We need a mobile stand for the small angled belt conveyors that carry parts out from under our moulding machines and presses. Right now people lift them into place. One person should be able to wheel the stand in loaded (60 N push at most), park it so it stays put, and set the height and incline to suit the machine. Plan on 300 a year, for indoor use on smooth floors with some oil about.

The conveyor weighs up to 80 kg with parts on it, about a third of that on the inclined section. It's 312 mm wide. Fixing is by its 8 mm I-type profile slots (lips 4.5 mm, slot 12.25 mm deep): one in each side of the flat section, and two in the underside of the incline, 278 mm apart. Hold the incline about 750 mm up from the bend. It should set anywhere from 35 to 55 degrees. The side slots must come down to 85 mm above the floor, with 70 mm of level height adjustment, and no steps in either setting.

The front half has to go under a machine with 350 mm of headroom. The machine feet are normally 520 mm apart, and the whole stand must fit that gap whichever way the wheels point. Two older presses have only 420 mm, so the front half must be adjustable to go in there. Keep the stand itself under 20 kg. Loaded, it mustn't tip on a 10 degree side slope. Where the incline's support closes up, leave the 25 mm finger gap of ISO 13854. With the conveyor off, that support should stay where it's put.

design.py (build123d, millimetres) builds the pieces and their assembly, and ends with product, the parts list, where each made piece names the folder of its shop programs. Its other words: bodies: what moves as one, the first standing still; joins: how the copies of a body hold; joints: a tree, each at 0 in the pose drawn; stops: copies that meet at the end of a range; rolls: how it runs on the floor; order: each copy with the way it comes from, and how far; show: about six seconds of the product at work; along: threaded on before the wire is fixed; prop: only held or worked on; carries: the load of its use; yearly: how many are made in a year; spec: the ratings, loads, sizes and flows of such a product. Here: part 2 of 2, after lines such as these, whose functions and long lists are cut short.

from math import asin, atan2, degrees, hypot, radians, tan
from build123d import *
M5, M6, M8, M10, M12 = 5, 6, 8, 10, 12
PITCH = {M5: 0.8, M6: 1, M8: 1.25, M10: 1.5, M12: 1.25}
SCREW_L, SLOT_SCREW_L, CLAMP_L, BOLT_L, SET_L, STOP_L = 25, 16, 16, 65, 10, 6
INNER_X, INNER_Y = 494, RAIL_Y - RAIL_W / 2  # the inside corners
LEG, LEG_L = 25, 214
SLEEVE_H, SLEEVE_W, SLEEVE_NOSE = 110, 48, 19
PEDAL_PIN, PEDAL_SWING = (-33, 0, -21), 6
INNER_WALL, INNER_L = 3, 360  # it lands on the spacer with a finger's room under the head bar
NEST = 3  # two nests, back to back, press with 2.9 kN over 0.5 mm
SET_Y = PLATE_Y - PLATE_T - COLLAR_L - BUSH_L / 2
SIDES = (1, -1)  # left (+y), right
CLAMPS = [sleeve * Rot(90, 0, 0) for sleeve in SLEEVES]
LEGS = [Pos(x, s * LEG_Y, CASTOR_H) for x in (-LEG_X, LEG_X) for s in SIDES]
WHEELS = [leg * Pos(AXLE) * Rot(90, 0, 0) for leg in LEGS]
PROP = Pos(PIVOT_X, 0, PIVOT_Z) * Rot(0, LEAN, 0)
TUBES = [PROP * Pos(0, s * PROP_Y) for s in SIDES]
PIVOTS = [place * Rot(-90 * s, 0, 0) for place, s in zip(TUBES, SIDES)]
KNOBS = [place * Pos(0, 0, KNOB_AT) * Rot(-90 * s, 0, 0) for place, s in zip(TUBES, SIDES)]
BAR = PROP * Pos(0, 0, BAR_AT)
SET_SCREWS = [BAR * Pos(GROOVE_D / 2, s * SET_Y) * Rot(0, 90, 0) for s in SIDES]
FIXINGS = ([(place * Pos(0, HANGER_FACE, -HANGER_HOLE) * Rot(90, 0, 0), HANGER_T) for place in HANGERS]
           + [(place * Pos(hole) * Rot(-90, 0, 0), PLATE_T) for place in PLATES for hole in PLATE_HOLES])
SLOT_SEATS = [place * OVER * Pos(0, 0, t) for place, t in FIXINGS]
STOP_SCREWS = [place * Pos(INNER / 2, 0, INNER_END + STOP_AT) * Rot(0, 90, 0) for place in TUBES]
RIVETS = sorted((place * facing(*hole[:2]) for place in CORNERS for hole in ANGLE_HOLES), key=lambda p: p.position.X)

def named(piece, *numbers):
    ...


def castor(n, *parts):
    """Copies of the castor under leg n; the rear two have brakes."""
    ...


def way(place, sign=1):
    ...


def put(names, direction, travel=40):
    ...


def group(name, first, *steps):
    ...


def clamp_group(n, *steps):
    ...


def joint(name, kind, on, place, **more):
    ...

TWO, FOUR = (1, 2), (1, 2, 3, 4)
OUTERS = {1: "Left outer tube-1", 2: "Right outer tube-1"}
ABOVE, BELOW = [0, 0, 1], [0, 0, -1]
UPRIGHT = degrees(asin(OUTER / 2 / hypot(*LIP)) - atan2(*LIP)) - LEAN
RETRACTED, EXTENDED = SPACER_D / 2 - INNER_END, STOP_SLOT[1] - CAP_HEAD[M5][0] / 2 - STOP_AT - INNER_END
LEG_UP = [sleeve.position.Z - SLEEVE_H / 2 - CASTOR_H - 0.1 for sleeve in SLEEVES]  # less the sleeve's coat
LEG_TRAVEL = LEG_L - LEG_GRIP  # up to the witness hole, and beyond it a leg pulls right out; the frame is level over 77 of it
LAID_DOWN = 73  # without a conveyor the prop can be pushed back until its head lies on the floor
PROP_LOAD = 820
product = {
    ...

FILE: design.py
    "joints": [
        *[joint(f"clamp {n}", "screw", "frame", place, pitch=PITCH[M8], range=[0, 10 * 360], comes_out=True)
          for n, place in zip(FOUR, CLAMPS)],
        *[joint(f"leg {n}", "slide", "frame", place, range=[up - LEG_TRAVEL, up], after={f"clamp {n}": 180},
                comes_out=True, lifted=True, holds_by=[f"Pressure plate-{n}", f"Leg-{n}"])
          for n, place, up in zip(FOUR, LEGS, LEG_UP)],
        *[joint(f"swivel {n}", "hinge", f"leg {n}", place) for n, place in zip(FOUR, LEGS)],
        *[joint(f"wheel {n}", "hinge", f"swivel {n}", place) for n, place in zip(FOUR, WHEELS)],
        # A trodden pedal stays down over centre and locks the wheel, and the swivel by a lock inside it that is not drawn
        *[joint(f"brake {n}", "hinge", f"swivel {n}", LEGS[n - 1] * Pos(PEDAL_PIN) * Rot(90, 0, 0),
                range=[0, PEDAL_SWING], holds_by=castor(n, "pedal", "fork")) for n in (3, 4)],
        joint("prop", "hinge", "frame", PIVOTS[0], range=[UPRIGHT, LAID_DOWN],
              holds_by=["Friction washer-1", OUTERS[1]]),
        *[joint(f"knob {n}", "screw", "prop", place, pitch=PITCH[M10], range=[0, 7 * 360], comes_out=True)
          for n, place in zip(TWO, KNOBS)],
        joint("head", "slide", "prop", TUBES[0], range=[RETRACTED, EXTENDED],
              after={"knob 1": 360, "knob 2": 360}, holds_by=["Knob pad-1", "Inner tube-1"]),
        *[joint(f"plate {n}", "hinge", "head", BAR * Pos(0, s * SET_Y) * Rot(90, 0, 0),
                holds_by=[f"Set screw tip-{n}", f"Head pin-{n}"]) for n, s in zip(TWO, SIDES)],
    ],
    "stops": [
        *[{"joint": f"leg {n}", "at": up, "between": [*castor(n, "head"), f"Sleeve-{n}"]} for n, up in zip(FOUR, LEG_UP)],
        *[{"joint": f"brake {n}", "at": PEDAL_SWING, "between": castor(n, "pedal", "tyre")} for n in (3, 4)],
        {"joint": "prop", "at": UPRIGHT, "between": [OUTERS[1], "Hook-1"]},
        {"joint": "head", "at": RETRACTED, "between": ["Inner tube-1", "Spacer-1"]},
        {"joint": "head", "at": EXTENDED, "between": ["Stop screw-1", OUTERS[1]]},
    ],
    "rolls": {"along": [1, 0, 0], "wheels": [[f"wheel {n}", *castor(n, "tyre")] for n in FOUR]},
    "order": [  # each weldment is drilled, tapped and coated before anything else goes on it
        {"put": ["Front member-1"]},
        put(["Left rail-1", "Right rail-1"], [1, 0, 0]),
        group("rear", "Rear member-1", *[step for n, s in zip(TWO, SIDES) for step in (
            group(f"bracket {n}", f"Clevis web-{n}", put(named("Clevis cheek", n, n + 2), [1, 0, 0]),
                  put(f"Jaw-{n}", [-1, 0, 0]), put(f"Hook-{n}", ABOVE),
                  group(f"tube {n}", OUTERS[n], put([f"Weld nut-{n}", f"Spacer-{n}"], [0, s, 0])),
                  put(f"@tube {n}", [1, 0, 0], 60),
                  put(named("Friction washer", n, n + 2), BELOW),
                  put(f"Pivot bolt-{n}", [0, -s, 0], BOLT_L),
                  *[put(name, [0, s, 0]) for name in (f"Washer-{14 + n}", *named("Disc spring", *range(n, 4 * NEST + 1, 2)),
                                                      f"Washer-{16 + n}", f"Lock nut-{n}")]),
            put(f"@bracket {n}", [0, s, 0], INNER_Y))]),
        put("@rear", [1, 0, 0]),
        put(named("Corner angle", *FOUR), ABOVE, 50),
        *[put(name, way(place), 12) for name, place in
          zip(named("Front blind rivet", *FOUR) + named("Blind rivet", *range(1, 13)), RIVETS)],
        # The rivet nuts follow the rivets, which need the room in the tubes
        put(named("Rivet nut", *range(1, 11)) + named("Front rivet nut", *TWO), BELOW),
        put(named("Corner strap", *TWO) + named("Hanger", *FOUR), BELOW),
        put(named("Washer", *range(9, 15)), BELOW),
        put(named("Frame screw", *range(1, 7)) + named("Countersunk screw", 9, 10), BELOW),
        # A front sleeve slides in from the member's end, with its nut bar hung on the two screws
        *[step for n, s in zip(TWO, SIDES) for step in (
            clamp_group(n, put(named("Countersunk screw", 2 * n - 1, 2 * n), ABOVE), put(f"Nut bar-{n}", BELOW)),
            put(f"@sleeve {n}", [0, s, 0], 90),
            put(f"End cap-{n}", [0, s, 0]))],
        *[step for n in (3, 4) for step in (
            clamp_group(n), put(f"@sleeve {n}", BELOW, SLEEVE_H), put(named("Countersunk screw", 2 * n - 1, 2 * n), BELOW))],
        *[step for n in FOUR for step in (
            group(f"leg {n}", f"Leg-{n}", put(f"Castor insert-{n}", BELOW), put(f"Leg cap-{n}", ABOVE),
                  put(castor(n, "head", "fork", "wheel", "tyre") + (castor(n, "pedal") if n > 2 else []), BELOW)),
            put(f"@leg {n}", BELOW, LEG_L),
            put(f"Clamp screw-{n}", [0, -1, 0], CLAMP_L))],
        group("head", "Head bar-1", put(named("Inner tube", *TWO), way(PROP, -1)),
              *[put(f"Head bush-{n}", [0, s, 0]) for n, s in zip(TWO, SIDES)]),
        put("@head", way(PROP), INNER_L),  # it lines up the brackets; their screws and the pivots are tightened after
        put(named("Stop screw", *TWO), way(STOP_SCREWS[0])),
        put(named("Bracket screw", *TWO), ABOVE),
        *[step for n, s in zip(TWO, SIDES) for step in (
            put([f"Knob-{n}", f"Knob stud-{n}", f"Knob pad-{n}"], [0, s, 0]),
            group(f"plate {n}", f"Head plate-{n}", put(f"Head pin-{n}", [0, -s, 0])),
            put(f"@plate {n}", [0, s, 0]),
            put([f"Set screw-{n}", f"Set screw tip-{n}"], way(SET_SCREWS[0])))],
        *[step for n, seat in enumerate(SLOT_SEATS, 1) for step in (
            put(f"Washer-{n}", way(seat), 20), put(f"Slot screw-{n}", way(seat), 20),
            put(f"Slot nut-{n}", way(seat, -1), 20))],
    ],
    "show": [
        {"move": {"roll": 200}, "seconds": 1.2},
        {"move": {"brake 3": PEDAL_SWING, "brake 4": PEDAL_SWING, "knob 1": 360, "knob 2": 360}, "seconds": 0.8},
        {"move": {"head": 22, "prop": 17, "plate 1": 2, "plate 2": 2}, "seconds": 1.3},
        {"move": {"head": 77, "prop": -21, "plate 1": -6, "plate 2": -6}, "seconds": 2},
        {"move": {"knob 1": 0, "knob 2": 0}, "seconds": 0.8},
    ],
    # The conveyor bears on the head plates, and their pins load the prop as a strut
    "carries": [{"on": named("Hanger", *FOUR), "newtons": 600},
                {"on": named("Head pin", *TWO), "newtons": PROP_LOAD, "way": way(PROP, -1)}],
    "spec": {"size": [1435, 374, 623], "grams": 17500,
             "mates": [[f"Slot nut-{n}", "slot nut I8"] for n in range(1, 9)],
             "loads": [*[{"on": f"Hanger-{n}", "newtons": 150, "way": BELOW, "at": list(FIXINGS[n - 1][0].position)}
                         for n in FOUR],
                       *[{"on": f"Head pin-{n}", "newtons": PROP_LOAD / 2, "way": way(PROP, -1)} for n in TWO]]},
}
